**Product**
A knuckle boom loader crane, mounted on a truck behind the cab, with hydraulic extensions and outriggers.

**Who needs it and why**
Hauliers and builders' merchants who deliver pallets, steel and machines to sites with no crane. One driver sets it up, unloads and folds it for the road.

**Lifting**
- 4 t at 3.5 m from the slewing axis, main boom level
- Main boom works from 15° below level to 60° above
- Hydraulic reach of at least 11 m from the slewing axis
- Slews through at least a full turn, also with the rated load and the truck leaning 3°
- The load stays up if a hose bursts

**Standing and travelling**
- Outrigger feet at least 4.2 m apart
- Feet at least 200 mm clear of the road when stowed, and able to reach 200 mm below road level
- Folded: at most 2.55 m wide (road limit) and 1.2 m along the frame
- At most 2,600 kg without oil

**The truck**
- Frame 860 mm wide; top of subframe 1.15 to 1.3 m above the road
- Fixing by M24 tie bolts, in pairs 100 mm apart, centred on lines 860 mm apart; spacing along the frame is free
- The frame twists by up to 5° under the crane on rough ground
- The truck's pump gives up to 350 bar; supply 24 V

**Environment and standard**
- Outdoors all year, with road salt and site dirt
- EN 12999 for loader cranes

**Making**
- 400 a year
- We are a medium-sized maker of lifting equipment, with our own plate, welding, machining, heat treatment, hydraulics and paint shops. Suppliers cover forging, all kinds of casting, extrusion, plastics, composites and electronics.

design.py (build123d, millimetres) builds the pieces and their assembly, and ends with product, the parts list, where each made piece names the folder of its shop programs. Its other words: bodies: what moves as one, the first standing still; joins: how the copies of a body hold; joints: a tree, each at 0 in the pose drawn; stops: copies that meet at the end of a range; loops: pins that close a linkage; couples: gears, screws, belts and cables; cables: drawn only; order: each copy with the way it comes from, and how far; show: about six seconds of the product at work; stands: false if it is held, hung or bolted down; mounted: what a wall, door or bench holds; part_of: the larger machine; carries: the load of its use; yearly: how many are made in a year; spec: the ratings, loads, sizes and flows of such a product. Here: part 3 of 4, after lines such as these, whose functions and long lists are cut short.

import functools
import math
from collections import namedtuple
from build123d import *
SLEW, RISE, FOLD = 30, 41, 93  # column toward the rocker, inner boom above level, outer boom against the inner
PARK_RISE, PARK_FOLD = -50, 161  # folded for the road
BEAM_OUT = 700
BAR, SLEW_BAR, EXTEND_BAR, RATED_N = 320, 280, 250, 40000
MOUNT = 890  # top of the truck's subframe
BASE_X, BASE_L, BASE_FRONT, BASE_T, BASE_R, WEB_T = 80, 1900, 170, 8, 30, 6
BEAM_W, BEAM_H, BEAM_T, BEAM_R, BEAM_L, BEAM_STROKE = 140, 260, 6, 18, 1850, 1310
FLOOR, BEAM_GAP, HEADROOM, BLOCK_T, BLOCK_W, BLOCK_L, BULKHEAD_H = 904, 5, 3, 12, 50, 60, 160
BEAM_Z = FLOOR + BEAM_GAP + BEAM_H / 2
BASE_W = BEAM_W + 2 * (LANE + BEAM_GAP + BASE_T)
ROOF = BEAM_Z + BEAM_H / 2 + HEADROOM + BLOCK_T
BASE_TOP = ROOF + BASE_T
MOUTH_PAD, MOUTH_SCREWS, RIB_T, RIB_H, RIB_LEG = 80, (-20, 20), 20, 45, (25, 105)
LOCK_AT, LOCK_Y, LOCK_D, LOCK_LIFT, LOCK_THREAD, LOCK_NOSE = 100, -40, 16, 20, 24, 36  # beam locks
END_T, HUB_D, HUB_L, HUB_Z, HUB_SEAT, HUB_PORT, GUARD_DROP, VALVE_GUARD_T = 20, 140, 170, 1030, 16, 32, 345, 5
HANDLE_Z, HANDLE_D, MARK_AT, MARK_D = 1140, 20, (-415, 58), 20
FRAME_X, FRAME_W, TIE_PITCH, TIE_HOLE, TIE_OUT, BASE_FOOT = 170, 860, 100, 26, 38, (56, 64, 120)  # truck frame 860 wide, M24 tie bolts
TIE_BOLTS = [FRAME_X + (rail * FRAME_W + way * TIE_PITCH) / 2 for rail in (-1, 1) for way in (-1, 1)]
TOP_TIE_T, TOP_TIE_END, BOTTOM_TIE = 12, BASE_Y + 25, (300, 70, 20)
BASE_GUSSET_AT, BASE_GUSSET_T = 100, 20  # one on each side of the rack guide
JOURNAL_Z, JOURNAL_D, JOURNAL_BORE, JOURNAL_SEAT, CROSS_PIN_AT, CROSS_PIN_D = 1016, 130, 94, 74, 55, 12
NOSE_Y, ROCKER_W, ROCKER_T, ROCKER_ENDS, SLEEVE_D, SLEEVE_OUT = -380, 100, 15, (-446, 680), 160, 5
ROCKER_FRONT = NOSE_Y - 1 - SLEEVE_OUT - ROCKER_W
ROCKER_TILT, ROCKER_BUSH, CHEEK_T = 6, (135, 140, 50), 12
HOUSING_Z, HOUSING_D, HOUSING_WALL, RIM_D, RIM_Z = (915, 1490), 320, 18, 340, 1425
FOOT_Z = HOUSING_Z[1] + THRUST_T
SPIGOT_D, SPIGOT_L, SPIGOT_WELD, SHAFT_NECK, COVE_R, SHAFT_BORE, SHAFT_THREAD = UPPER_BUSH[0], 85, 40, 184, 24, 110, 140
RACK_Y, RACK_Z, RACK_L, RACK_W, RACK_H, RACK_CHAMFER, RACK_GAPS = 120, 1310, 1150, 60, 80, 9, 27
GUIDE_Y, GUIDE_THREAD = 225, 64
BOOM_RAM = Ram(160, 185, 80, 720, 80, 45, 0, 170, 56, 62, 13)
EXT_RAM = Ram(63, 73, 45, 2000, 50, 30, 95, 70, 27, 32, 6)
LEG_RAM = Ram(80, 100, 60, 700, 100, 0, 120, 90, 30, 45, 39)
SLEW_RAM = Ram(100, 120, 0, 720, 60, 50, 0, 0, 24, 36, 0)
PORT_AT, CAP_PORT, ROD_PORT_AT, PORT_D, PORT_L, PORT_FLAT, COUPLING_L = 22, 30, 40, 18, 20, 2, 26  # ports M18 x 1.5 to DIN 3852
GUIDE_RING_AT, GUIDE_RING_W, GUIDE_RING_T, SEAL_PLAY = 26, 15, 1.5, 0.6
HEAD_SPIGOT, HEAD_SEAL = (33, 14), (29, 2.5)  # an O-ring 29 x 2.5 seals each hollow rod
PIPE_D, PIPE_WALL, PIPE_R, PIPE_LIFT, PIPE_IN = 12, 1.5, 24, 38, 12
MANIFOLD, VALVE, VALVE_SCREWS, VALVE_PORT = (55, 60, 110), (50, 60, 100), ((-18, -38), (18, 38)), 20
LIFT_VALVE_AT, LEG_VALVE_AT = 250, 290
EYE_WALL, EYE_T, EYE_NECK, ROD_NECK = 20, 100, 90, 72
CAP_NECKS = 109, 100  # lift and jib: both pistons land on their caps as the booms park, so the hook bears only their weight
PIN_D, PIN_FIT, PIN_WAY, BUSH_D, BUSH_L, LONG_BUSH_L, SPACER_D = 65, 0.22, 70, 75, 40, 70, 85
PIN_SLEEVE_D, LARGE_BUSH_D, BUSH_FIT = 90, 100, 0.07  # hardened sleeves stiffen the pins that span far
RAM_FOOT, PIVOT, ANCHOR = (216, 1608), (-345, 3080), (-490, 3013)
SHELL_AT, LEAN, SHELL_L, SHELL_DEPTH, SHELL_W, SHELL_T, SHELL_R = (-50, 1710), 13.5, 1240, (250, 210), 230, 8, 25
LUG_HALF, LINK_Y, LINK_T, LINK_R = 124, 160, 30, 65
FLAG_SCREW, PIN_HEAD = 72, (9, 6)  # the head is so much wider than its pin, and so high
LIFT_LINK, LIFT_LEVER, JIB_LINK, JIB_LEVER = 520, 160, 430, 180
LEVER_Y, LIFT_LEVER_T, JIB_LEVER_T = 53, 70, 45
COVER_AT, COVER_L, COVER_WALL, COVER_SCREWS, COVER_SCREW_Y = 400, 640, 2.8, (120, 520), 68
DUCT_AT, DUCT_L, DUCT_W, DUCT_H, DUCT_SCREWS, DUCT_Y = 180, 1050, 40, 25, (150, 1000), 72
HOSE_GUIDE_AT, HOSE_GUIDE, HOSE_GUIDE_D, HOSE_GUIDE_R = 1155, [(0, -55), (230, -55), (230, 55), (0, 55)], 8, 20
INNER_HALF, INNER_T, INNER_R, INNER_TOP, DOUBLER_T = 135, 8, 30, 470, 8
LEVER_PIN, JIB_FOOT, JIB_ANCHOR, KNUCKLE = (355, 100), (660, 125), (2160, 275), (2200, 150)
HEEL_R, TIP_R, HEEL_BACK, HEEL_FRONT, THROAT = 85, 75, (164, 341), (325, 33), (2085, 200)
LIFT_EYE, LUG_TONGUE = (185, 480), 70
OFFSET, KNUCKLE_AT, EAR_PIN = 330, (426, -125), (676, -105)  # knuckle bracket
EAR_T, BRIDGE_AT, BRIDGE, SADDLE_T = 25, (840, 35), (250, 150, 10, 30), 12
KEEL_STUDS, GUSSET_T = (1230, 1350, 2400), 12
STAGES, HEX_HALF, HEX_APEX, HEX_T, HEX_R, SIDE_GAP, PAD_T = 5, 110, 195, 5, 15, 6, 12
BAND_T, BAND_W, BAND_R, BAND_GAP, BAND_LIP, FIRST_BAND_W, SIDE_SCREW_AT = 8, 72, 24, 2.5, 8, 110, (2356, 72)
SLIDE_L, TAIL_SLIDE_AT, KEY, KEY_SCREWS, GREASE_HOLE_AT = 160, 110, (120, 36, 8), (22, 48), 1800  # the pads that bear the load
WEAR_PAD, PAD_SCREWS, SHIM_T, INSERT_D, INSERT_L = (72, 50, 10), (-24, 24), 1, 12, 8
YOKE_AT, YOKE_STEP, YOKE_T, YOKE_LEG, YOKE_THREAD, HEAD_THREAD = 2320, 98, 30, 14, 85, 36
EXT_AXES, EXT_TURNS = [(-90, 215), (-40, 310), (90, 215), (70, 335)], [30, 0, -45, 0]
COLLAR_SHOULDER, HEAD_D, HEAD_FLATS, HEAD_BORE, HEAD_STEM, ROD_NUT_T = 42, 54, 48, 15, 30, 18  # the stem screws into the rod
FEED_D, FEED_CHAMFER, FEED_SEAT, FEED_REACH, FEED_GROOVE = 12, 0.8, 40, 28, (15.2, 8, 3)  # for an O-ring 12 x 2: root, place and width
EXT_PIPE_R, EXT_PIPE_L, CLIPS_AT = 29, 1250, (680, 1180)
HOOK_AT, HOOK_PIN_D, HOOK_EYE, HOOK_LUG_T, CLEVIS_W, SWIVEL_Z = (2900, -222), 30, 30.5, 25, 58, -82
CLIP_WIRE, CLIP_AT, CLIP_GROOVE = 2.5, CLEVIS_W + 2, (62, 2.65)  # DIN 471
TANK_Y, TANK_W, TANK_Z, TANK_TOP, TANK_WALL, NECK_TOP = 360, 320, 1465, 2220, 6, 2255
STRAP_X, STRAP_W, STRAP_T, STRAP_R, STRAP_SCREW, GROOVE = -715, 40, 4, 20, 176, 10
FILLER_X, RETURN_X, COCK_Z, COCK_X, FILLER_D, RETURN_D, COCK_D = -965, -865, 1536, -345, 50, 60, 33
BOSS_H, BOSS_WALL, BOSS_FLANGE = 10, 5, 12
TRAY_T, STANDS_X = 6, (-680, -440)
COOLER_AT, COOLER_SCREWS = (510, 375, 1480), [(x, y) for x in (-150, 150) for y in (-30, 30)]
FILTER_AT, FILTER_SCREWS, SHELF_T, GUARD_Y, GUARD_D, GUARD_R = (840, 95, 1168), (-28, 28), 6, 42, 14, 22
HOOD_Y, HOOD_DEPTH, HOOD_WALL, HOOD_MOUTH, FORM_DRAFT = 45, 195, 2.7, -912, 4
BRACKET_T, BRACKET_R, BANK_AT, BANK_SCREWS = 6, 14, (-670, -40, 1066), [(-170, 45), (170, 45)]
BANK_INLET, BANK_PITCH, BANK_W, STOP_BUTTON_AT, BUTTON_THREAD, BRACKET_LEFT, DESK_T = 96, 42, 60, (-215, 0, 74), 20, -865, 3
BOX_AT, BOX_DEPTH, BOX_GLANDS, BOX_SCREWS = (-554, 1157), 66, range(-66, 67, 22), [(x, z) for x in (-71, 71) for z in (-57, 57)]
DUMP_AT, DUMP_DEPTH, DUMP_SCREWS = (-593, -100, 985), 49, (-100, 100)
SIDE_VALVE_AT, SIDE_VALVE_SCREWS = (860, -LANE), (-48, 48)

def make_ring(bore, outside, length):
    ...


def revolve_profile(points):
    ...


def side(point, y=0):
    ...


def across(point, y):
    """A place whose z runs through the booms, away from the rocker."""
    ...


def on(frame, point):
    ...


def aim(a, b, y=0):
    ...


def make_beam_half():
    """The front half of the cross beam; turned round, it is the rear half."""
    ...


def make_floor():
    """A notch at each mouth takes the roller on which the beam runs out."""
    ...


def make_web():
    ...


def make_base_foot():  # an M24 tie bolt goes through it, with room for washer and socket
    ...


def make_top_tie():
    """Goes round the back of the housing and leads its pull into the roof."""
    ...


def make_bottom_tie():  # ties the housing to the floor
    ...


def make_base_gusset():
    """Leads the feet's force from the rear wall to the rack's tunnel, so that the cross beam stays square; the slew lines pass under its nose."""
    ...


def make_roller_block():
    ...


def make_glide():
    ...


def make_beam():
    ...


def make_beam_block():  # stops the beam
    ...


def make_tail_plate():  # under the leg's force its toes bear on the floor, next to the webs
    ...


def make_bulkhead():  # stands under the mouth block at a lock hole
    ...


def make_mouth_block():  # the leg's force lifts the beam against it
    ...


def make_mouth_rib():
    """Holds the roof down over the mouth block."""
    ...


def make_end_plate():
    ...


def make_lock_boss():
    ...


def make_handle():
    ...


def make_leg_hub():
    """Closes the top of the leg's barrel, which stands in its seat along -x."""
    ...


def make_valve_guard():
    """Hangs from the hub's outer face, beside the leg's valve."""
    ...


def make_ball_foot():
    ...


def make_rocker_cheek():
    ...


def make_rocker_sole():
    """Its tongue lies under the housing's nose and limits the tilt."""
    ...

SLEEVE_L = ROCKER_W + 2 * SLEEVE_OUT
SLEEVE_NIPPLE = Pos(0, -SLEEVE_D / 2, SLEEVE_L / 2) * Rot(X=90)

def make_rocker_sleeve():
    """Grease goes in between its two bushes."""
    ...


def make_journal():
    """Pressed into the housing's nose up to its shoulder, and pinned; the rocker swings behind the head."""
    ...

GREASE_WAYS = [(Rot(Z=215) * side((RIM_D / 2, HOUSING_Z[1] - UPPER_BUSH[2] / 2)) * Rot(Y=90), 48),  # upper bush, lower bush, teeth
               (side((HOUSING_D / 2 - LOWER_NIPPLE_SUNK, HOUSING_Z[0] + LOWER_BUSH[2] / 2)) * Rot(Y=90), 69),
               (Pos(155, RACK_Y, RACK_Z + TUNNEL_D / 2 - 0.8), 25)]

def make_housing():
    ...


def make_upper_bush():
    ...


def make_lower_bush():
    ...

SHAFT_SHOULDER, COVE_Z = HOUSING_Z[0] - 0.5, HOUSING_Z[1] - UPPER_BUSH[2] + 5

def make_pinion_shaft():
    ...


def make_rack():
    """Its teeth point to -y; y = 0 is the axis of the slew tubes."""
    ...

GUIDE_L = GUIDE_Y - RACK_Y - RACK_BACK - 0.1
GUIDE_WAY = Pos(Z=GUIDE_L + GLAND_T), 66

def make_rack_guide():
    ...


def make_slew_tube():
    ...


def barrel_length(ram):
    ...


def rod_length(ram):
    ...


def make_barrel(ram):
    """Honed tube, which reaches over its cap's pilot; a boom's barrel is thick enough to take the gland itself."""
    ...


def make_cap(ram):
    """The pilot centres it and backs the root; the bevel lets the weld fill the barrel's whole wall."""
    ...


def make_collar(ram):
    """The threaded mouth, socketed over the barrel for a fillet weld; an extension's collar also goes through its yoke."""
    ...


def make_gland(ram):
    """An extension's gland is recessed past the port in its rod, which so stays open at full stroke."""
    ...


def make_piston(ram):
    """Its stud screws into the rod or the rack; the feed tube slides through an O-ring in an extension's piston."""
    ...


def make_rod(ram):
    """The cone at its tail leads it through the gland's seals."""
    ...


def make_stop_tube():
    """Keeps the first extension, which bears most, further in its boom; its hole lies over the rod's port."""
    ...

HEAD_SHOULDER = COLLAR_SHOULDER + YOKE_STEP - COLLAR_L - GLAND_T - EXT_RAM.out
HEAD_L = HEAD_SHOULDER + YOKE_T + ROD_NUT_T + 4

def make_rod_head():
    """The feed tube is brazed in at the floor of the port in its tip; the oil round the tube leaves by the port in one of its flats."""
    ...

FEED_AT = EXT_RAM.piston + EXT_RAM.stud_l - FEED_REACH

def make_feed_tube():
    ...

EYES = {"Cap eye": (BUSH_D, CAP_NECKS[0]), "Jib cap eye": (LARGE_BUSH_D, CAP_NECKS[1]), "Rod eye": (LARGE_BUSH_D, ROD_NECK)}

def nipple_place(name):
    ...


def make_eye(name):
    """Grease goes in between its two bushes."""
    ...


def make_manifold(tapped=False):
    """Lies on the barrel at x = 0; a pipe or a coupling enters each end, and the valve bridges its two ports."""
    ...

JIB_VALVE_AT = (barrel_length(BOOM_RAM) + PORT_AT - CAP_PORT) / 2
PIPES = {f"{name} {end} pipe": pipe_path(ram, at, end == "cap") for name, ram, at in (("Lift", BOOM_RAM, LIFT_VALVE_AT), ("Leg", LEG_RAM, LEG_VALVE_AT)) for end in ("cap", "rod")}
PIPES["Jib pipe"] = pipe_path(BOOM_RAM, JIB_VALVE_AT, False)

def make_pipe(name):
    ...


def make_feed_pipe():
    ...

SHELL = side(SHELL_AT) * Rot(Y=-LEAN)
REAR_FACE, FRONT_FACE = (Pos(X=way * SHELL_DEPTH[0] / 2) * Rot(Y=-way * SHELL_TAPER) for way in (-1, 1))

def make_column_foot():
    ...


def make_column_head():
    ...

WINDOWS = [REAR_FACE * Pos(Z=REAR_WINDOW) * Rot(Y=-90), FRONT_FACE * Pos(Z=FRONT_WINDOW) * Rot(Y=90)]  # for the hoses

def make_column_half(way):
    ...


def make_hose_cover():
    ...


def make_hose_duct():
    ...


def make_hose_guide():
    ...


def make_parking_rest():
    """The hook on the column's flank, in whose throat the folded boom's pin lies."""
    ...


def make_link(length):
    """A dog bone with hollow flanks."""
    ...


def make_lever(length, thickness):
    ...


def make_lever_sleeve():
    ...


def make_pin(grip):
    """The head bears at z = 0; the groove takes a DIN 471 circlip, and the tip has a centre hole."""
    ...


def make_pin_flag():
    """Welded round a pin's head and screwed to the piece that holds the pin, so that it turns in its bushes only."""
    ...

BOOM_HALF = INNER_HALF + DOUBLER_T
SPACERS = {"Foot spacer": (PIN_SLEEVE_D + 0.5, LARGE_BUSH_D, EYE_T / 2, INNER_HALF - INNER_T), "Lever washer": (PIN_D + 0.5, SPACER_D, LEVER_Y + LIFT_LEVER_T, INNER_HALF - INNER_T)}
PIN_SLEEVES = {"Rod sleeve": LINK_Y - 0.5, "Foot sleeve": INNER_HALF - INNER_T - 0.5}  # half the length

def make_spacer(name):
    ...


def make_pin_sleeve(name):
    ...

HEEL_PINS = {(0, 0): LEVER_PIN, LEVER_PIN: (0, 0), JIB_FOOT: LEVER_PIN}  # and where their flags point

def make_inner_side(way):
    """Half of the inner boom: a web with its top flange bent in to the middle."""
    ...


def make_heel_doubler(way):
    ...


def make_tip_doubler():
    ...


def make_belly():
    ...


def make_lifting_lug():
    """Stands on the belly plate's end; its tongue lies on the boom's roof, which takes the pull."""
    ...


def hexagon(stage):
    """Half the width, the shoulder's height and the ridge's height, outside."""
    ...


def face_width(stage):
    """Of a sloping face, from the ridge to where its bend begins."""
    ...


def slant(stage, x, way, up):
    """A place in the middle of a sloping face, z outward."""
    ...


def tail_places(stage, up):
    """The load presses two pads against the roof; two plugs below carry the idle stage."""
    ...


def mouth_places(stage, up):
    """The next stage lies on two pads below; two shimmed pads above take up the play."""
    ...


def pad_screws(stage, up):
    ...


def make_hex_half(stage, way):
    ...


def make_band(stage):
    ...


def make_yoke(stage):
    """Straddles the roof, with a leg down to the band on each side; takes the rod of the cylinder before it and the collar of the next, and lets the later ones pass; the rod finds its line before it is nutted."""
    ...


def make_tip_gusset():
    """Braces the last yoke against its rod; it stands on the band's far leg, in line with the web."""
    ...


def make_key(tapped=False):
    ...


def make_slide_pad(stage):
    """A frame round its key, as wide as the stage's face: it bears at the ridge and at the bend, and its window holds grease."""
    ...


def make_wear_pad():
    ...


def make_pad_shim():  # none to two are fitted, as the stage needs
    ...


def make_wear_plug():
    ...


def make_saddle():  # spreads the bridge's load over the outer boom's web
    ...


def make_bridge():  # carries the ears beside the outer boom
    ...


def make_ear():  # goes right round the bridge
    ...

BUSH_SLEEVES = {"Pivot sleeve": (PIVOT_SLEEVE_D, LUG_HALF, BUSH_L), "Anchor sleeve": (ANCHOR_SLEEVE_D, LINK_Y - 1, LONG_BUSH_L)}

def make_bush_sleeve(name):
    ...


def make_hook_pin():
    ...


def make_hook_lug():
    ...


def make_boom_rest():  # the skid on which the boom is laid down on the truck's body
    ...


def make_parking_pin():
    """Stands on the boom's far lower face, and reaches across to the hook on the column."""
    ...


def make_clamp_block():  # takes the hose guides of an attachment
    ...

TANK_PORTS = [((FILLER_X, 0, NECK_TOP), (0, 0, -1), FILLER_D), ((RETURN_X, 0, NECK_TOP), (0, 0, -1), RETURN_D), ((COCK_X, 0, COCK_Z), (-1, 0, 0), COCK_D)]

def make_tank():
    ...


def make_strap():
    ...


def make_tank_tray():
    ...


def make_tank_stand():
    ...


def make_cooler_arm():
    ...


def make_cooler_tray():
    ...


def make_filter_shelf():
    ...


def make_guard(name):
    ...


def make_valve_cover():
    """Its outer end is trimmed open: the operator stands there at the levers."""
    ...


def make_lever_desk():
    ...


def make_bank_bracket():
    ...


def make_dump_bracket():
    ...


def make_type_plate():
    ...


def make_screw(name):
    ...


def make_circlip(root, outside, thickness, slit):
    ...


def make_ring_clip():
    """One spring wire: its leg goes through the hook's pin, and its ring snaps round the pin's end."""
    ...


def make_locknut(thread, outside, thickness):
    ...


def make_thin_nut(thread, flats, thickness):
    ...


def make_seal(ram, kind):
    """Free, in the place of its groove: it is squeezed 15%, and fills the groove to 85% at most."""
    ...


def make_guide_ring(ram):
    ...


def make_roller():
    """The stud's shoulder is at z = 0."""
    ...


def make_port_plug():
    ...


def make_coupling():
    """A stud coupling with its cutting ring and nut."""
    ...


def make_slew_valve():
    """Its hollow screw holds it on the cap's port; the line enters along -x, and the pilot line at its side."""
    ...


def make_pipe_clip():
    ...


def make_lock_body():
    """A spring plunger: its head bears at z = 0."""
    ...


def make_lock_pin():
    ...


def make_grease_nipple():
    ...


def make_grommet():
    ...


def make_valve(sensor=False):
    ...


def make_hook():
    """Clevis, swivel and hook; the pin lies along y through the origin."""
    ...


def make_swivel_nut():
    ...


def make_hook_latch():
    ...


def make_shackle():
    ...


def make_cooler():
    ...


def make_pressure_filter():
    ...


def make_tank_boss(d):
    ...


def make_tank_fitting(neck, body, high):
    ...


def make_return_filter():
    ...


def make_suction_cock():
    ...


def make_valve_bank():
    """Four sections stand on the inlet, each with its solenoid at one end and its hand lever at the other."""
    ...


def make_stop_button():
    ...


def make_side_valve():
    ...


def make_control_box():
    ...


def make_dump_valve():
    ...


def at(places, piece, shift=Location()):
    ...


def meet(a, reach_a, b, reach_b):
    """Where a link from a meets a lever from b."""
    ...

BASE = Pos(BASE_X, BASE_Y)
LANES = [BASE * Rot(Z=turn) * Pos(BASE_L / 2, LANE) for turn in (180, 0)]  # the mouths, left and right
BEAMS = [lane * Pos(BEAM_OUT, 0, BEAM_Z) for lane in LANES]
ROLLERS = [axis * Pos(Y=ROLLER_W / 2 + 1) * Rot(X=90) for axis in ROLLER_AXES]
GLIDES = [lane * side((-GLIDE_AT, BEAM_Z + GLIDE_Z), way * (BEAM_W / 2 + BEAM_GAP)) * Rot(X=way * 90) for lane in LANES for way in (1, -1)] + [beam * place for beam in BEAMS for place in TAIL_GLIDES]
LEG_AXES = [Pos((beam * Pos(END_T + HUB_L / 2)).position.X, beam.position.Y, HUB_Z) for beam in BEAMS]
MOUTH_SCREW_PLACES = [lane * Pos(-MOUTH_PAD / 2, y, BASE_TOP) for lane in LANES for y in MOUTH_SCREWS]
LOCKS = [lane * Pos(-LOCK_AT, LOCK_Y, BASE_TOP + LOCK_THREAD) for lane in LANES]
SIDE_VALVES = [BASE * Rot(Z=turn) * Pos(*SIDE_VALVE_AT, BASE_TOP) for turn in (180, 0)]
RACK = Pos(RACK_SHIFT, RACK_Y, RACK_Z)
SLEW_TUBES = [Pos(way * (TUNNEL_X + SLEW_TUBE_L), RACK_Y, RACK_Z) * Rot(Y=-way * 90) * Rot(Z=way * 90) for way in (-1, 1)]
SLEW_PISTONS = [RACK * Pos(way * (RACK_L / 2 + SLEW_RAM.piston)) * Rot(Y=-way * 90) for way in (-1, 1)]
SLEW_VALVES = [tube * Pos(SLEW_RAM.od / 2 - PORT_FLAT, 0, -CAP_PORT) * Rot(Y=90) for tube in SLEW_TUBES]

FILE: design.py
RACK_GUIDE, ROCKER_SLEEVE = across((0, RACK_Z), GUIDE_Y - GUIDE_L), across((0, JOURNAL_Z), ROCKER_FRONT - SLEEVE_OUT)

JOURNAL = Pos(0, NOSE_Y + JOURNAL_SEAT, JOURNAL_Z) * Rot(X=90)
TANK_PLACE = Pos(Y=TANK_Y)
FILLER, RETURN, COCK = (TANK_PLACE * Location(Plane(where, z_dir=Vector(along) * -1)) * Pos(Z=BOSS_H) for where, along, _ in TANK_PORTS)
HOOD_FRONT = HOOD_Y - HOOD_DEPTH

Linkage = namedtuple("Linkage", "foot anchor pivot lever rod")


def booms(rise, fold):
    """The frames of both booms in the column's plane, and their linkages."""
    inner = side(PIVOT) * Rot(Y=-rise)
    outer = inner * side(KNUCKLE) * Rot(Y=fold) * side(KNUCKLE_AT).inverse()
    lift = RAM_FOOT, ANCHOR, PIVOT, on(inner, LEVER_PIN)
    jib = *(on(inner, p) for p in (JIB_FOOT, JIB_ANCHOR, KNUCKLE)), on(outer, EAR_PIN)
    return inner, outer, Linkage(*lift, meet(lift[1], LIFT_LINK, lift[3], LIFT_LEVER)), Linkage(*jib, meet(jib[1], JIB_LINK, jib[3], JIB_LEVER))


COLUMN = Rot(Z=-SLEW)
inner_flat, outer_flat, LIFT, JIB = booms(RISE, FOLD)
INNER, BRACKET = COLUMN * inner_flat, COLUMN * outer_flat
OUTER = BRACKET * Pos(Y=-OFFSET)
CLOSED = [neck + BOOM_RAM.cap + BOOM_RAM.piston + rod_length(BOOM_RAM) + ROD_NECK for neck in CAP_NECKS]
LIFT_OUT, JIB_OUT, LIFT_PARKED, JIB_PARKED = (math.dist(k.foot, k.rod) - closed for k, closed in zip((LIFT, JIB, *booms(PARK_RISE, PARK_FOLD)[2:]), 2 * CLOSED))


def through(point, *ys):
    return [COLUMN * across(point, y) for y in ys]


def pin_head(point, toward, y):
    """z runs from a pin's head through the booms, and x along its flag."""
    return COLUMN * aim(point, toward, y) * Rot(X=math.copysign(90, y))


BOOM_EYES = [COLUMN * aim(k.foot, k.rod) * Rot(Y=90) for k in (LIFT, JIB)]
BOOM_BARRELS = [eye * Pos(Z=neck + BOOM_RAM.cap) for eye, neck in zip(BOOM_EYES, CAP_NECKS)]
BOOM_PISTONS = [barrel * Pos(Z=out) for barrel, out in zip(BOOM_BARRELS, (LIFT_OUT, JIB_OUT))]
EXT_BARRELS = [OUTER * Pos(YOKE_AT + k * YOKE_STEP - COLLAR_SHOULDER - barrel_length(EXT_RAM), *EXT_AXES[k]) * Rot(Y=90) * Rot(Z=180 + EXT_TURNS[k]) for k in range(STAGES - 1)]
LEG_BARRELS = [axis * Pos(Z=HUB_SEAT) * Rot(X=180) * Rot(Z=90) for axis in LEG_AXES]
BOOM_COLLARS, EXT_COLLARS, LEG_COLLARS = ([b * Pos(Z=barrel_length(ram)) for b in barrels] for ram, barrels in ((BOOM_RAM, BOOM_BARRELS), (EXT_RAM, EXT_BARRELS), (LEG_RAM, LEG_BARRELS)))
ROD_HEADS = [barrel * Pos(Z=EXT_RAM.piston + rod_length(EXT_RAM)) for barrel in EXT_BARRELS]
MANIFOLDS = [*(b * Pos(BOOM_RAM.od / 2, 0, z) for b, z in zip(BOOM_BARRELS, (LIFT_VALVE_AT, JIB_VALVE_AT))),
             BRACKET * Pos(BRIDGE_AT[0], 0, BRIDGE_AT[1] + BRIDGE[1] / 2) * Rot(Y=-90),
             *(b * Pos(LEG_RAM.od / 2, 0, LEG_VALVE_AT) for b in LEG_BARRELS)]
VALVES = [place * Pos(MANIFOLD[0]) for place in MANIFOLDS]
VALVE_SCREW_PLACES = [place * Pos(VALVE[0], y, z) * Rot(Y=90) for place in VALVES for y, z in VALVE_SCREWS]
HEAD_PORTS = [place for head in ROD_HEADS for place in (head * Pos(Z=HEAD_L), head * Pos(HEAD_FLATS / 2, 0, HEAD_SHOULDER / 2) * Rot(Y=90))]  # tip and side
COLLAR_PORTS = [collar * Pos(EXT_RAM.collar / 2 - PORT_FLAT, 0, PORT_AT) * Rot(Y=90) for collar in EXT_COLLARS]
MANIFOLD_PORTS = [MANIFOLDS[2] * Pos(PIPE_LIFT) * Rot(X=turn) * Pos(Z=MANIFOLD[2] / 2) for turn in (180, 0)]
COUPLINGS = [barrel * Pos(Z=-EXT_RAM.cap) * Rot(X=180) for barrel in EXT_BARRELS] + COLLAR_PORTS + HEAD_PORTS[:-2] + MANIFOLD_PORTS
BARREL_BLOCKS = [OUTER * Pos(x, *EXT_AXES[0]) * Rot(X=125) * Pos(Z=EXT_RAM.od / 2) * Rot(Z=90) for x in (330, 1225)]
LINK_HALF = LINK_Y + LINK_T
SHORT_PINS = [pin_head(RAM_FOOT, (0, RAM_FOOT[1]), LUG_HALF), pin_head(JIB.lever, on(outer_flat, (BRIDGE_AT[0], EAR_PIN[1])), LUG_HALF)]
BOOM_PINS = [pin_head(on(inner_flat, point), on(inner_flat, toward), BOOM_HALF) for point, toward in [*HEEL_PINS.items(), (KNUCKLE, THROAT)]]

LINK_PINS = [pin_head(LIFT.anchor, LIFT.rod, LINK_HALF), pin_head(LIFT.rod, LIFT.anchor, LINK_HALF), pin_head(JIB.rod, JIB.anchor, -LINK_HALF), pin_head(JIB.anchor, JIB.rod, LINK_HALF)]
PINS = {"Short pin": (SHORT_PINS, 2 * LUG_HALF), "Boom pin": (BOOM_PINS, 2 * BOOM_HALF), "Link pin": (LINK_PINS, 2 * LINK_HALF)}
CIRCLIPS = [place * Pos(Z=grip + 0.55) for places, grip in PINS.values() for place in places]
FLAGS = SHORT_PINS + BOOM_PINS + LINK_PINS
BUSH_SEATS = {  # the pin, the half width and the pieces of each pair
    "Bush": [(LIFT.foot, EYE_T / 2, "Cap eye", 1, 1), (LIFT.pivot, LUG_HALF, "Column head", 1, 1), (LIFT.anchor, LINK_Y - 1, "Column head", 1, 1), (JIB.pivot, LUG_HALF, "Pivot sleeve", 1, 1),
             (LIFT.lever, LEVER_Y + LIFT_LEVER_T, "Lift lever", 1, 2), (JIB.lever, LEVER_Y + JIB_LEVER_T, "Jib lever", 1, 2)],
    "Long bush": [(JIB.anchor, LINK_Y - 1, "Anchor sleeve", 1, 1)],
    "Large bush": [(LIFT.rod, EYE_T / 2, "Rod eye", 1, 1), (JIB.rod, EYE_T / 2, "Rod eye", 2, 2), (JIB.foot, EYE_T / 2, "Jib cap eye", 1, 1),
                   (LIFT.rod, LEVER_Y + LIFT_LEVER_T, "Lift lever", 1, 2), (JIB.rod, LEVER_Y + JIB_LEVER_T, "Jib lever", 1, 2)]}

BUSHES = {name: [p for point, half, *_ in seats for p in through(point, -half, half - (LONG_BUSH_L if name == "Long bush" else BUSH_L))] for name, seats in BUSH_SEATS.items()}
ROD_EYES = [piston * Pos(Z=BOOM_RAM.piston + rod_length(BOOM_RAM) + ROD_NECK) * Rot(X=180) for piston in BOOM_PISTONS]
NIPPLES = [eye * nipple_place(name) for eye, name in zip(BOOM_EYES + ROD_EYES, ("Cap eye", "Jib cap eye", "Rod eye", "Rod eye"))]
NIPPLES += [*(place for place, _ in GREASE_WAYS), RACK_GUIDE * GUIDE_WAY[0], ROCKER_SLEEVE * SLEEVE_NIPPLE]
HOOK = COLUMN * side(on(outer_flat, HOOK_AT), -OFFSET)
HOOK_PIN = HOOK * Pos(Y=CLEVIS_W / 2) * Rot(X=90)
HOSE_COVER = COLUMN * SHELL * REAR_FACE * Pos(Z=COVER_AT) * Rot(Y=-90)
HOSE_DUCT = COLUMN * SHELL * FRONT_FACE * Pos(0, DUCT_Y, DUCT_AT) * Rot(Y=-90) * Rot(X=180)
COVER_SCREW_PLACES = [HOSE_COVER * Pos(x, way * COVER_SCREW_Y, COVER_WALL) for x in COVER_SCREWS for way in (-1, 1)]
PLUGS, TAIL_PADS, WEAR_PADS, MOUTH_PADS, PAD_SCREW_PLACES, KEY_SCREW_PLACES = (
    [OUTER * place for stage in range(STAGES) for place in places(stage, up)] for places, up in ((tail_places, -1), (tail_places, 1), (mouth_places, 1), (mouth_places, -1), (pad_screws, 1), (pad_screws, -1)))
YOKES = [OUTER * Pos(YOKE_AT + stage * YOKE_STEP) for stage in range(STAGES)]
SHACKLE = INNER * side(LIFT_EYE) * Rot(Y=RISE)


def spacers(name, point):
    inner, outer = SPACERS[name][2:]
    return at(through(point, 0.5 - outer, inner + 0.5), make_spacer(name))


def seals(ram, kind, places):
    return at(places, make_seal(ram, kind))


def guide_rings(ram, places):
    return at(places, make_guide_ring(ram), Pos(Z=GUIDE_RING_AT + 0.1))


def slide_pads(stage):
    """Two on which this stage lies, and two on its tail."""
    pair = slice(2 * stage - 2, 2 * stage)
    return at([place * Pos(Z=-PAD_T) for place in MOUTH_PADS[pair]] + TAIL_PADS[pair], make_slide_pad(stage))


if __name__ == "__main__":
    assembly = Compound(children=[
        BASE * Pos(Z=FLOOR - BASE_T) * make_floor(),  # Floor plate-1
        BASE * Pos(0, WEB_T / 2, (FLOOR + ROOF) / 2) * Rot(X=90) * make_web(),  # Middle web-1
        *at([BASE, BASE * Rot(Z=180)], make_beam_half()),  # Cross beam half
        *at([Pos(x, BASE_FRONT + BASE_W + BASE_FOOT[1] / 2, MOUNT) for x in TIE_BOLTS], make_base_foot()),  # Base foot
        make_housing(),  # Slew housing-1
        Pos(Z=BASE_TOP) * make_top_tie(),  # Top tie-1
        Pos(0, BASE_FRONT - BOTTOM_TIE[1] / 2, HOUSING_Z[0] - BOTTOM_TIE[2]) * make_bottom_tie(),  # Bottom tie-1
        *at([Pos(x) for x in (-BASE_GUSSET_AT - BASE_GUSSET_T, BASE_GUSSET_AT)], make_base_gusset()),  # Base gusset
        Pos(Z=HOUSING_Z[1]) * make_upper_bush(),  # Upper bush-1
        Pos(Z=HOUSING_Z[0]) * make_lower_bush(),  # Lower bush-1
        Pos(Z=FOOT_Z - 20) * make_ring(RIM_D - 2.5, RIM_D + 10, 40),  # Slew seal-1
        JOURNAL * make_journal(),  # Journal-1
        Pos(0, NOSE_Y + CROSS_PIN_AT, HOUSING_Z[0] + 1) * make_ring(7, CROSS_PIN_D, 50),  # Cross pin-1
        Pos(0, ROCKER_FRONT, MOUNT) * make_rocker_sole(),  # Rocker sole-1
        *at([Pos(Y=ROCKER_FRONT + y) for y in (0, ROCKER_W - CHEEK_T)], make_rocker_cheek()),  # Rocker cheek
        ROCKER_SLEEVE * make_rocker_sleeve(),  # Rocker sleeve-1
        *at([ROCKER_SLEEVE * Pos(Z=z) for z in (0.5, SLEEVE_L - ROCKER_BUSH[2] - 0.5)], make_ring(ROCKER_BUSH[0], ROCKER_BUSH[1] + 0.09, ROCKER_BUSH[2])),  # Rocker bush
        RACK * make_rack(),  # Rack-1
        RACK_GUIDE * make_rack_guide(),  # Rack guide-1
        *at(SLEW_PISTONS, make_piston(SLEW_RAM)),  # Slew piston
        *seals(SLEW_RAM, "piston", SLEW_PISTONS),  # Slew piston seal
        *guide_rings(SLEW_RAM, SLEW_PISTONS),  # Slew guide ring
        *at(SLEW_TUBES, make_slew_tube()),  # Slew tube
        *at(SLEW_TUBES, make_cap(SLEW_RAM)),  # Slew cap
        *at(SLEW_VALVES, make_slew_valve()),  # Slew valve
        *at(BEAMS, make_beam()),  # Outrigger beam
        *at(BEAMS, make_beam_block(), Pos(-BEAM_STROKE - MOUTH_PAD - BLOCK_L / 2, 0, BEAM_H / 2)),  # Beam block
        *at(BEAMS, make_tail_plate(), Pos(-BEAM_L - BLOCK_T)),  # Tail plate
        *at(ROLLERS, make_roller_block()),  # Roller block
        *at(ROLLERS, make_roller()),  # Roller
        *at(GLIDES, make_glide()),  # Beam glide
        *at([beam * Pos(-out - RIB_T) for beam in BEAMS for out in (BEAM_OUT, BEAM_STROKE)], make_bulkhead()),  # Bulkhead
        *at(BEAMS, make_end_plate()),  # End plate
        *at(BEAMS, make_handle(), Pos(END_T, 0, HANDLE_Z - BEAM_Z) * Rot(Y=90)),  # Beam handle
        *at(LANES, make_mouth_block(), Pos(-MOUTH_PAD / 2, 0, ROOF - BLOCK_T)),  # Mouth block
        *at(LANES, make_mouth_rib(), Pos(-RIB_T, 0, BASE_TOP)),  # Mouth rib
        *at(MOUTH_SCREW_PLACES, make_screw("ISO4017 M10x20")),  # Mouth screw
        *at(LOCKS, make_lock_boss(), Pos(Z=-LOCK_THREAD)),  # Lock boss
        *at(LOCKS, make_lock_body()),  # Lock body
        *at(LOCKS, make_lock_pin()),  # Lock pin
        *at(LEG_AXES, make_leg_hub(), Rot(Y=-90)),  # Leg hub
        *at([axis * Pos(way * (HUB_L + VALVE_GUARD_T) / 2 - VALVE_GUARD_T / 2) for axis, way in zip(LEG_AXES, (-1, 1))], make_valve_guard()),  # Valve guard
        *at(LEG_BARRELS, make_barrel(LEG_RAM)),  # Leg barrel
        *at(LEG_COLLARS, make_collar(LEG_RAM)),  # Leg collar
        *at(LEG_COLLARS, make_gland(LEG_RAM)),  # Leg gland
        *at(LEG_BARRELS, make_piston(LEG_RAM)),  # Leg piston
        *at(LEG_BARRELS, make_rod(LEG_RAM), Pos(Z=LEG_RAM.piston)),  # Leg rod
        *at(LEG_AXES, make_ball_foot(), Pos(Z=-HUB_Z)),  # Ball foot
        *seals(LEG_RAM, "piston", LEG_BARRELS),  # Leg piston seal
        *guide_rings(LEG_RAM, LEG_BARRELS),  # Leg guide ring
        *seals(LEG_RAM, "gland", LEG_COLLARS),  # Leg gland seal
        *seals(LEG_RAM, "rod", LEG_COLLARS),  # Leg rod seal
        *seals(LEG_RAM, "wiper", LEG_COLLARS),  # Leg wiper seal
        *at(LEG_BARRELS, make_pipe("Leg cap pipe")),  # Leg cap pipe
        *at(LEG_BARRELS, make_pipe("Leg rod pipe")),  # Leg rod pipe

        *at([Pos(x) for x in STANDS_X], make_tank_stand()),  # Tank stand
        TANK_PLACE * Pos(Z=TANK_Z - TRAY_T) * make_tank_tray(),  # Tank tray-1
        TANK_PLACE * make_tank(),  # Oil tank-1
        TANK_PLACE * Pos(STRAP_X) * make_strap(),  # Tank strap-1
        *at([TANK_PLACE * Pos(STRAP_X, way * STRAP_SCREW, TANK_Z + STRAP_T) for way in (-1, 1)], make_screw("ISO4017 M6x10")),  # Strap screw
        FILLER * make_tank_boss(FILLER_D),  # Filler boss-1
        RETURN * make_tank_boss(RETURN_D),  # Return boss-1
        COCK * make_tank_boss(COCK_D),  # Cock boss-1
        FILLER * make_tank_fitting(FILLER_D, 68, 45),  # Filler cap-1
        RETURN * make_return_filter(),  # Return filter-1
        COCK * make_suction_cock(),  # Suction cock-1
        Pos(Y=COOLER_AT[1] - 6) * make_cooler_arm(),  # Cooler arm-1
        Pos(COOLER_AT) * Pos(Z=-TRAY_T) * make_cooler_tray(),  # Cooler tray-1
        Pos(COOLER_AT) * make_cooler(),  # Oil cooler-1
        *at([Pos(COOLER_AT) * Pos(x, y, -TRAY_T) * Rot(X=180) for x, y in COOLER_SCREWS], make_screw("ISO4017 M8x20")),  # Cooler screw
        make_filter_shelf(),  # Filter shelf-1
        Pos(0, GUARD_Y, FILTER_AT[2] + SHELF_T) * make_guard("High guard"),  # High guard-1
        Pos(0, GUARD_Y, FILTER_AT[2] + SHELF_T) * make_guard("Low guard"),  # Low guard-1
        Pos(FILTER_AT) * make_pressure_filter(),  # Pressure filter-1
        *at([Pos(FILTER_AT) * Pos(x, 0, SHELF_T) for x in FILTER_SCREWS], make_screw("ISO4017 M8x20")),  # Filter screw
        make_bank_bracket(),  # Bank bracket-1
        Pos(BANK_AT) * make_valve_bank(),  # Valve bank-1
        Pos(BANK_AT) * Pos(STOP_BUTTON_AT) * Rot(Y=-90) * make_stop_button(),  # Stop button-1
        Pos(Y=BANK_AT[1] - 10) * make_lever_desk(),  # Lever desk-1
        *at([Pos(BANK_AT) * Pos(x, y, 12) for x, y in BANK_SCREWS], make_screw("ISO4017 M6x20")),  # Bank screw
        Pos(Y=HOOD_Y) * Rot(X=90) * make_valve_cover(),  # Valve cover-1
        side(BOX_AT, HOOD_FRONT) * make_control_box(),  # Control box-1
        *at([side(BOX_AT, HOOD_FRONT - BOX_DEPTH) * side(p) * Rot(X=90) for p in BOX_SCREWS], make_screw("ISO4762 M6x75")),  # Box screw
        make_dump_bracket(),  # Dump bracket-1
        Pos(DUMP_AT) * make_dump_valve(),  # Dump valve-1
        *at([Pos(DUMP_AT) * Pos(x, -DUMP_DEPTH) * Rot(X=90) for x in DUMP_SCREWS], make_screw("ISO4762 M6x55")),  # Dump screw
        *at(SIDE_VALVES, make_side_valve()),  # Outrigger valve
        *at([place * Pos(x, 0, 8) for place in SIDE_VALVES for x in SIDE_VALVE_SCREWS], make_screw("ISO4017 M8x16")),  # Outrigger valve screw
        Pos(Y=BASE_FRONT - 2) * make_type_plate(),  # Type plate-1

        COLUMN * make_pinion_shaft(),  # Pinion shaft-1

        Pos(Z=SHAFT_SHOULDER - 22) * make_locknut(SHAFT_THREAD, 180, 22),  # Shaft nut-1
        COLUMN * make_column_foot(),  # Column foot-1
        COLUMN * SHELL * make_column_half(-1),  # Column near half-1
        COLUMN * SHELL * make_column_half(1),  # Column far half-1
        COLUMN * make_column_head(),  # Column head-1
        COLUMN * Pos(Y=-SHELL_W / 2 - 12) * make_parking_rest(),  # Parking rest-1

        COLUMN * SHELL * REAR_FACE * Pos(Z=HOSE_GUIDE_AT) * Rot(90, 180, 0) * make_hose_guide(),  # Hose guide-1
        HOSE_COVER * make_hose_cover(),  # Hose cover-1
        HOSE_DUCT * make_hose_duct(),  # Hose duct-1
        *at(COVER_SCREW_PLACES + [HOSE_DUCT * Pos(x, 0, 2) for x in DUCT_SCREWS], make_screw("ISO7380 M6x10")),  # Cover screw
        *at([COLUMN * SHELL * place for place in WINDOWS], make_grommet()),  # Grommet

        BOOM_EYES[0] * make_eye("Cap eye"),  # Cap eye-1
        BOOM_EYES[1] * make_eye("Jib cap eye"),  # Jib cap eye-1
        *at(BOOM_BARRELS, make_cap(BOOM_RAM)),  # Boom cap
        *at(BOOM_BARRELS, make_barrel(BOOM_RAM)),  # Boom barrel
        *at(BOOM_COLLARS, make_gland(BOOM_RAM)),  # Boom gland
        *at(BOOM_PISTONS, make_piston(BOOM_RAM)),  # Boom piston
        *at(BOOM_PISTONS, make_rod(BOOM_RAM), Pos(Z=BOOM_RAM.piston)),  # Boom rod
        *at(ROD_EYES, make_eye("Rod eye")),  # Rod eye
        *at(NIPPLES, make_grease_nipple()),  # Grease nipple
        *seals(BOOM_RAM, "piston", BOOM_PISTONS),  # Boom piston seal
        *guide_rings(BOOM_RAM, BOOM_PISTONS),  # Boom guide ring
        *seals(BOOM_RAM, "gland", BOOM_COLLARS),  # Boom gland seal
        *seals(BOOM_RAM, "rod", BOOM_COLLARS),  # Boom rod seal
        *seals(BOOM_RAM, "wiper", BOOM_COLLARS),  # Boom wiper seal
        BOOM_BARRELS[0] * make_pipe("Lift cap pipe"),  # Lift cap pipe-1
        BOOM_BARRELS[0] * make_pipe("Lift rod pipe"),  # Lift rod pipe-1
        *at([BOOM_BARRELS[1], BOOM_BARRELS[1] * Pos(Z=2 * JIB_VALVE_AT) * Rot(X=180)], make_pipe("Jib pipe")),  # Jib pipe
        *at(MANIFOLDS[:2] + MANIFOLDS[3:], make_manifold()),  # Manifold
        MANIFOLDS[2] * make_manifold(tapped=True),  # Extension manifold-1
        *at(VALVES[:3], make_valve(sensor=True)),  # Holding valve
        *at(VALVES[3:], make_valve()),  # Leg check valve
        *at(VALVE_SCREW_PLACES, make_screw("ISO4762 M8x65")),  # Valve screw
        *at([COLUMN * aim(LIFT.anchor, LIFT.rod, y) for y in (-LINK_HALF, LINK_Y)], make_link(LIFT_LINK)),  # Lift link
        *at([COLUMN * aim(JIB.anchor, JIB.rod, y) for y in (-LINK_HALF, LINK_Y)], make_link(JIB_LINK)),  # Jib link
        *at([COLUMN * aim(LIFT.lever, LIFT.rod, y) for y in (-LEVER_Y - LIFT_LEVER_T, LEVER_Y)], make_lever(LIFT_LEVER, LIFT_LEVER_T)),  # Lift lever
        *at([COLUMN * aim(JIB.lever, JIB.rod, y) for y in (-LEVER_Y - JIB_LEVER_T, LEVER_Y)], make_lever(JIB_LEVER, JIB_LEVER_T)),  # Jib lever
        *at(through(LIFT.lever, -LEVER_Y) + through(JIB.lever, -LEVER_Y), make_lever_sleeve()),  # Lever sleeve
        *at(SHORT_PINS, make_pin(2 * LUG_HALF)),  # Short pin
        *at(BOOM_PINS, make_pin(2 * BOOM_HALF)),  # Boom pin
        *at(LINK_PINS, make_pin(2 * LINK_HALF)),  # Link pin
        *at(FLAGS, make_pin_flag()),  # Pin flag
        *at(FLAGS, make_screw("ISO4017 M8x20"), Pos(FLAG_SCREW, 0, -PIN_HEAD[1]) * Rot(X=180)),  # Flag screw
        *at(CIRCLIPS, make_circlip(CLIP_GROOVE[0], 77, 2.5, 10)),  # Pin circlip
        *at(BUSHES["Bush"], make_ring(PIN_D, BUSH_D + BUSH_FIT, BUSH_L)),  # Bush
        *at(BUSHES["Long bush"], make_ring(PIN_D, BUSH_D + BUSH_FIT, LONG_BUSH_L)),  # Long bush
        *at(BUSHES["Large bush"], make_ring(PIN_SLEEVE_D, LARGE_BUSH_D + BUSH_FIT, BUSH_L)),  # Large bush
        *at(through(LIFT.rod, 0) + through(JIB.rod, 0), make_pin_sleeve("Rod sleeve")),  # Rod sleeve
        *at(through(JIB.foot, 0), make_pin_sleeve("Foot sleeve")),  # Foot sleeve
        *spacers("Foot spacer", JIB.foot),  # Foot spacer
        *spacers("Lever washer", LIFT.lever),  # Lever washer

        INNER * make_inner_side(-1),  # Inner boom near side-1
        INNER * make_inner_side(1),  # Inner boom far side-1
        INNER * make_belly(),  # Belly plate-1
        INNER * Pos(Y=-BOOM_HALF) * make_heel_doubler(-1),  # Heel doubler-1
        INNER * Pos(Y=INNER_HALF) * make_heel_doubler(1),  # Far heel doubler-1
        *at([INNER * Pos(Y=y) for y in (-BOOM_HALF, INNER_HALF)], make_tip_doubler()),  # Tip doubler
        INNER * across(JIB_ANCHOR, 1 - LINK_Y) * make_bush_sleeve("Anchor sleeve"),  # Anchor sleeve-1
        INNER * Pos(Y=-10) * make_lifting_lug(),  # Lifting lug-1
        SHACKLE * make_shackle(),  # Shackle-1
        SHACKLE * Pos(Y=-36) * Rot(X=90) * make_screw("ISO4017 M20x70"),  # Shackle bolt-1

        OUTER * make_hex_half(0, -1),  # Outer boom near half-1
        OUTER * make_hex_half(0, 1),  # Outer boom far half-1
        OUTER * make_band(0),  # Outer boom band-1
        YOKES[0] * make_yoke(0),  # Outer boom yoke-1
        *at([OUTER * side(SIDE_SCREW_AT, way * (HEX_HALF + BAND_T)) * Rot(X=-way * 90) for way in (-1, 1)], make_screw("ISO4017 M8x12")),  # Side screw
        OUTER * Pos(Y=HEX_HALF) * make_saddle(),  # Saddle-1
        OUTER * side(BRIDGE_AT, HEX_HALF + SADDLE_T) * make_bridge(),  # Bridge-1
        *at([BRACKET * Pos(Y=y) for y in (-LUG_HALF, LUG_HALF - EAR_T)], make_ear()),  # Ear
        BRACKET * across(KNUCKLE_AT, -LUG_HALF) * make_bush_sleeve("Pivot sleeve"),  # Pivot sleeve-1
        OUTER * Pos(1820, -10) * make_boom_rest(),  # Boom rest-1
        OUTER * make_parking_pin(),  # Parking pin-1
        *at([OUTER * slant(0, x, -1, -1) * Pos(Y=14 - face_width(0) / 2) for x in KEEL_STUDS], revolve_profile([(0, 0), (16, 0), (16, 2), (10, 5), (10, 25), (0, 25)])),  # Keel stud
        *at([OUTER * Pos(x, -HEX_HALF, -80) * Rot(X=90) for x in (880, 2330)], make_clamp_block()),  # Clamp block
        OUTER * make_hex_half(1, -1),  # First extension near half-1
        OUTER * make_hex_half(1, 1),  # First extension far half-1
        OUTER * make_band(1),  # First extension band-1
        YOKES[1] * make_yoke(1),  # First extension yoke-1
        OUTER * make_hex_half(2, -1),  # Second extension near half-1
        OUTER * make_hex_half(2, 1),  # Second extension far half-1
        OUTER * make_band(2),  # Second extension band-1
        YOKES[2] * make_yoke(2),  # Second extension yoke-1
        OUTER * make_hex_half(3, -1),  # Third extension near half-1
        OUTER * make_hex_half(3, 1),  # Third extension far half-1
        OUTER * make_band(3),  # Third extension band-1
        YOKES[3] * make_yoke(3),  # Third extension yoke-1
        OUTER * make_hex_half(4, -1),  # Fourth extension near half-1
        OUTER * make_hex_half(4, 1),  # Fourth extension far half-1
        OUTER * make_band(4),  # Fourth extension band-1
        YOKES[4] * make_yoke(4),  # Fourth extension yoke-1
        YOKES[4] * Pos(YOKE_T, hexagon(4)[0]) * make_tip_gusset(),  # Tip gusset-1
        *at(PLUGS, make_wear_plug()),  # Wear plug
        *slide_pads(1),  # First extension pad
        *slide_pads(2),  # Second extension pad
        *slide_pads(3),  # Third extension pad
        *slide_pads(4),  # Fourth extension pad
        *at(TAIL_PADS, make_key()),  # Tail key
        *at(MOUTH_PADS, make_key(tapped=True), Pos(Z=-KEY[2])),  # Mouth key
        *at(WEAR_PADS, make_pad_shim(), Pos(Z=-SHIM_T)),  # Pad shim
        *at(WEAR_PADS, make_wear_pad(), Pos(Z=-SHIM_T - WEAR_PAD[2])),  # Wear pad
        *at(PAD_SCREW_PLACES, make_ring(8, INSERT_D, INSERT_L), Pos(Z=-HEX_T - SHIM_T - INSERT_L)),  # Pad insert
        *at(PAD_SCREW_PLACES + KEY_SCREW_PLACES, make_screw("ISO7380 M8x12")),  # Pad screw
        *at(EXT_BARRELS, make_cap(EXT_RAM)),  # Extension cap
        *at(EXT_BARRELS, make_barrel(EXT_RAM)),  # Extension barrel
        *at(EXT_COLLARS, make_collar(EXT_RAM)),  # Extension collar
        *at(EXT_COLLARS, make_gland(EXT_RAM)),  # Extension gland
        *at(EXT_BARRELS, make_piston(EXT_RAM)),  # Extension piston
        *at(EXT_BARRELS, make_rod(EXT_RAM), Pos(Z=EXT_RAM.piston)),  # Extension rod
        EXT_BARRELS[0] * Pos(Z=EXT_RAM.piston) * make_stop_tube(),  # Stop tube-1
        *at(BARREL_BLOCKS, make_clamp_block()),  # Barrel block
        *at(ROD_HEADS, make_rod_head()),  # Rod head
        *at(ROD_HEADS, Torus(sum(HEAD_SEAL) / 2, HEAD_SEAL[1] / 2), Pos(Z=-6.3)),  # Rod head seal
        *at(HEAD_PORTS[-2:], make_port_plug()),  # Sealing plug
        *at(COUPLINGS, make_coupling()),  # Pipe coupling
        *at(EXT_BARRELS, make_feed_tube(), Pos(Z=FEED_AT)),  # Feed tube
        *at(EXT_BARRELS, Torus(FEED_GROOVE[0] / 2 - 1, 1), Pos(Z=FEED_AT + FEED_REACH - FEED_GROOVE[1] - FEED_GROOVE[2] / 2)),  # Feed tube seal
        *seals(EXT_RAM, "piston", EXT_BARRELS),  # Extension piston seal
        *guide_rings(EXT_RAM, EXT_BARRELS),  # Extension guide ring
        *seals(EXT_RAM, "gland", EXT_COLLARS),  # Extension gland seal
        *seals(EXT_RAM, "rod", EXT_COLLARS),  # Extension rod seal
        *seals(EXT_RAM, "wiper", EXT_COLLARS),  # Extension wiper seal
        *at(EXT_BARRELS, make_feed_pipe()),  # Feed pipe
        *at([barrel * Pos(Z=z) for barrel in EXT_BARRELS for z in CLIPS_AT], make_pipe_clip()),  # Pipe clip
        *at(EXT_COLLARS, make_locknut(YOKE_THREAD, 110, 16), Pos(Z=COLLAR_SHOULDER + YOKE_T)),  # Collar nut
        *at(ROD_HEADS, make_thin_nut(HEAD_THREAD, 55, ROD_NUT_T), Pos(Z=HEAD_SHOULDER + YOKE_T)),  # Rod nut
        OUTER * Pos(Y=-HOOK_LUG_T / 2) * make_hook_lug(),  # Hook lug-1
        HOOK_PIN * make_hook_pin(),  # Hook pin-1
        HOOK_PIN * Pos(Z=CLIP_AT) * make_ring_clip(),  # Hook clip-1
        HOOK * make_hook(),  # Hook-1
        HOOK * make_hook_latch(),  # Hook latch-1
        HOOK * make_swivel_nut(),  # Swivel nut-1
    ])


# ======== The product
RED, BLACK, ZINC, GREY = "#e0301e paint", "#1c1c1e paint", "zinc steel", "#3a4048 plastic"
PLATE = "structural steel S355"
STRONG = "wear steel 450 HB"
ALLOY, IRON, BRONZE, CAST = "alloy steel 42CrMo4", "ductile iron", "phosphor bronze", "cast steel"
RAMS = {"Boom": BOOM_RAM, "Extension": EXT_RAM, "Leg": LEG_RAM}
STAGE_NAMES = ["Outer boom", "First extension", "Second extension", "Third extension", "Fourth extension"]
STAGE_PARTS = ["near half", "far half", "band", "yoke"]

MADE = {
    (STRONG, RED): ["Floor plate", "Middle web", "Cross beam half", "Mouth rib", "Inner boom near side", "Inner boom far side", "Belly plate", "Heel doubler", "Far heel doubler", "Tip doubler", "Saddle", "Bridge", "Ear",
                    *[f"Outer boom {part}" for part in STAGE_PARTS]],
    (STRONG, BLACK): ["Outrigger beam", "Tail plate", "Bulkhead", "Lift link", "Jib link", "Tip gusset", "Hook lug", *[f"{stage} {part}" for stage in STAGE_NAMES[1:] for part in STAGE_PARTS]],
    (PLATE, RED): ["Base foot", "Top tie", "Bottom tie", "Base gusset", "Roller block", "Lock boss", "Rocker sole", "Rocker cheek", "Rocker sleeve", "Journal", "Slew tube", "Slew cap", "Tank stand", "Tank tray", "Filter shelf", "High guard", "Low guard",
                   "Bank bracket", "Dump bracket", "Column near half", "Column far half", "Parking rest", "Lifting lug", *BUSH_SLEEVES, "Boom rest", "Parking pin", "Clamp block"],
    (PLATE, BLACK): ["Beam block", "End plate", "Leg hub", "Valve guard", "Cooler arm", "Cooler tray", "Hose duct", *EYES, "Boom cap", "Extension cap", "Manifold", "Extension manifold", "Lever desk",
                     "Lift lever", "Jib lever", "Lever sleeve", *SPACERS, *[f"{ram} barrel" for ram in RAMS], "Extension collar", "Leg collar", "Barrel block", "Tail key"],
    (PLATE, ZINC): ["Mouth block", "Tank strap", "Pin flag", "Mouth key"],
    ("stainless steel 304", "stainless steel"): [*PIPES, "Feed pipe", "Beam handle", "Hose guide", "Pad shim"],
    ("mild steel S235", "steel"): ["Feed tube"],
    (CAST, RED): ["Slew housing", "Column foot", "Column head"],
    (ALLOY, "steel"): ["Pinion shaft", "Rack"],
    (ALLOY, ZINC): [*PINS, "Hook pin", "Rod head"],
    (ALLOY, BLACK): ["Ball foot"],
    (ALLOY, "blackened steel"): [*PIN_SLEEVES],
    (ALLOY, "chrome"): [f"{ram} rod" for ram in RAMS],
    (IRON, "steel"): [f"{ram} piston" for ram in (*RAMS, "Slew")],
    (IRON, BLACK): [f"{ram} gland" for ram in RAMS],
    (BRONZE, "bronze"): ["Upper bush", "Lower bush", "Rack guide"],
    ("PA6", "black plastic"): ["Wear pad", "Wear plug", "Beam glide"],
    ("acetal (POM)", "black plastic"): [f"{stage} pad" for stage in STAGE_NAMES[1:]],
    ("aluminium 6061-T6", "aluminium"): ["Stop tube"],
    ("HDPE", GREY): ["Oil tank"],
    ("ASA", "#2a2d31 plastic"): ["Valve cover", "Hose cover"],
    ("aluminium 5052-H32", "aluminium"): ["Type plate"],
}
SCREWS = {"Mouth screw": "ISO4017 M10x20", "Strap screw": "ISO4017 M6x10", "Cooler screw": "ISO4017 M8x20", "Filter screw": "ISO4017 M8x20", "Bank screw": "ISO4017 M6x20",
          "Box screw": "ISO4762 M6x75", "Dump screw": "ISO4762 M6x55", "Outrigger valve screw": "ISO4017 M8x16", "Cover screw": "ISO7380 M6x10", "Valve screw": "ISO4762 M8x65",
          "Flag screw": "ISO4017 M8x20", "Side screw": "ISO4017 M8x12", "Shackle bolt": "ISO4017 M20x70", "Pad screw": "ISO7380 M8x12"}
BANK = f"four section proportional valve bank 24 V with hand levers, relief {BAR} bar, port reliefs {SLEW_BAR} bar to slew and {EXTEND_BAR} bar to extend"
BOSSES = {"Filler boss": FILLER_D, "Return boss": RETURN_D, "Cock boss": COCK_D}
UNITS = {  # what is bought, finish, material, kg
    "Bush": ("self-lubricating bronze bush 65 x 75 s6 x 40", "bronze", BRONZE, 0.39),
    "Long bush": ("self-lubricating bronze bush 65 x 75 s6 x 70", "bronze", BRONZE, 0.68),
    "Rocker bush": ("wrapped bronze bush with grease pockets ISO 3547 135 x 140 x 50", "bronze", BRONZE, 0.46),
    "Roller": ("sealed cam follower KR40 M18x1.5", "steel", "steel", 0.25),
    "Pipe coupling": ("stud coupling ISO 8434-1 12L M18x1.5 with cutting ring and seal", ZINC, "steel", 0.07),
    "Pipe clip": ("band clamp 73 with a saddle for a 12 pipe", "stainless steel", "stainless steel 304", 0.08),
    "Slew valve": ("single counterbalance valve 350 bar on a hollow screw M18x1.5", ZINC, "steel", 0.6),
    "Keel stud": ("weld stud ISO 13918 10 x 25", RED, "steel", 0.017),
    **{name: (f"spin-weld tank boss with brass thread M{d}x2", GREY, "HDPE", 0.1) for name, d in BOSSES.items()},
    **{f"{name} guide ring": (f"guide strip {GUIDE_RING_T} x {GUIDE_RING_W}, cut for bore {ram.bore}", "black plastic", "acetal (POM)", 0.01) for name, ram in {**RAMS, "Slew": SLEW_RAM}.items()},
    "Large bush": ("self-lubricating bronze bush 90 x 100 s6 x 40", "bronze", BRONZE, 0.53),
    "Grease nipple": ("grease nipple DIN 71412 M6", ZINC, "steel", 0.003),
    "Cross pin": ("spring pin ISO 8752 12 x 50", "blackened steel", "spring steel", 0.03),
    "Pad insert": ("thread insert M8, M12x1.5 x 8", ZINC, "steel", 0.004),
    "Grommet": ("rubber grommet for a 70 hole in 8 plate", "black rubber", "rubber CR", 0.03),
    "Rod head seal": ("O-ring 29 x 2.5", "black rubber", "rubber NBR", 0.001),
    "Slew seal": ("rubber band seal 340 with clamp", "black rubber", "rubber NBR", 0.3),
    "Feed tube seal": ("O-ring 12 x 2, 90 Shore", "black rubber", "rubber NBR", 0.001),
    "Shaft nut": ("slotted locknut KM28 M140x2", "blackened steel", "steel", 1.6),
    "Pin circlip": ("circlip DIN 471 65 x 2.5", ZINC, "spring steel", 0.02),
    "Lock body": ("spring indexing plunger 16 x 20, M24x2", ZINC, "steel", 0.15),
    "Lock pin": ("spring indexing plunger 16 x 20, M24x2", "black plastic", "steel", 0.1),
    "Hook clip": ("ring cotter clip of spring wire 2.5 for a 30 pin", ZINC, "spring steel", 0.006),
    "Collar nut": ("slotted locknut KM17 M85x2", ZINC, "steel", 0.45),
    "Rod nut": ("thin hex nut DIN 439 M36x2", ZINC, "steel", 0.22),
    "Sealing plug": ("screw plug DIN 908 M18x1.5 with seal", ZINC, "steel", 0.03),
    "Filler cap": ("filler breather cap with gasket", "black plastic", "PA6", 0.2),
    "Return filter": ("tank top return filter 100 l/min with gasket", BLACK, "aluminium", 1.5),
    "Suction cock": ("suction ball cock M33x2 with bonded seal", "brass", "brass", 1.2),
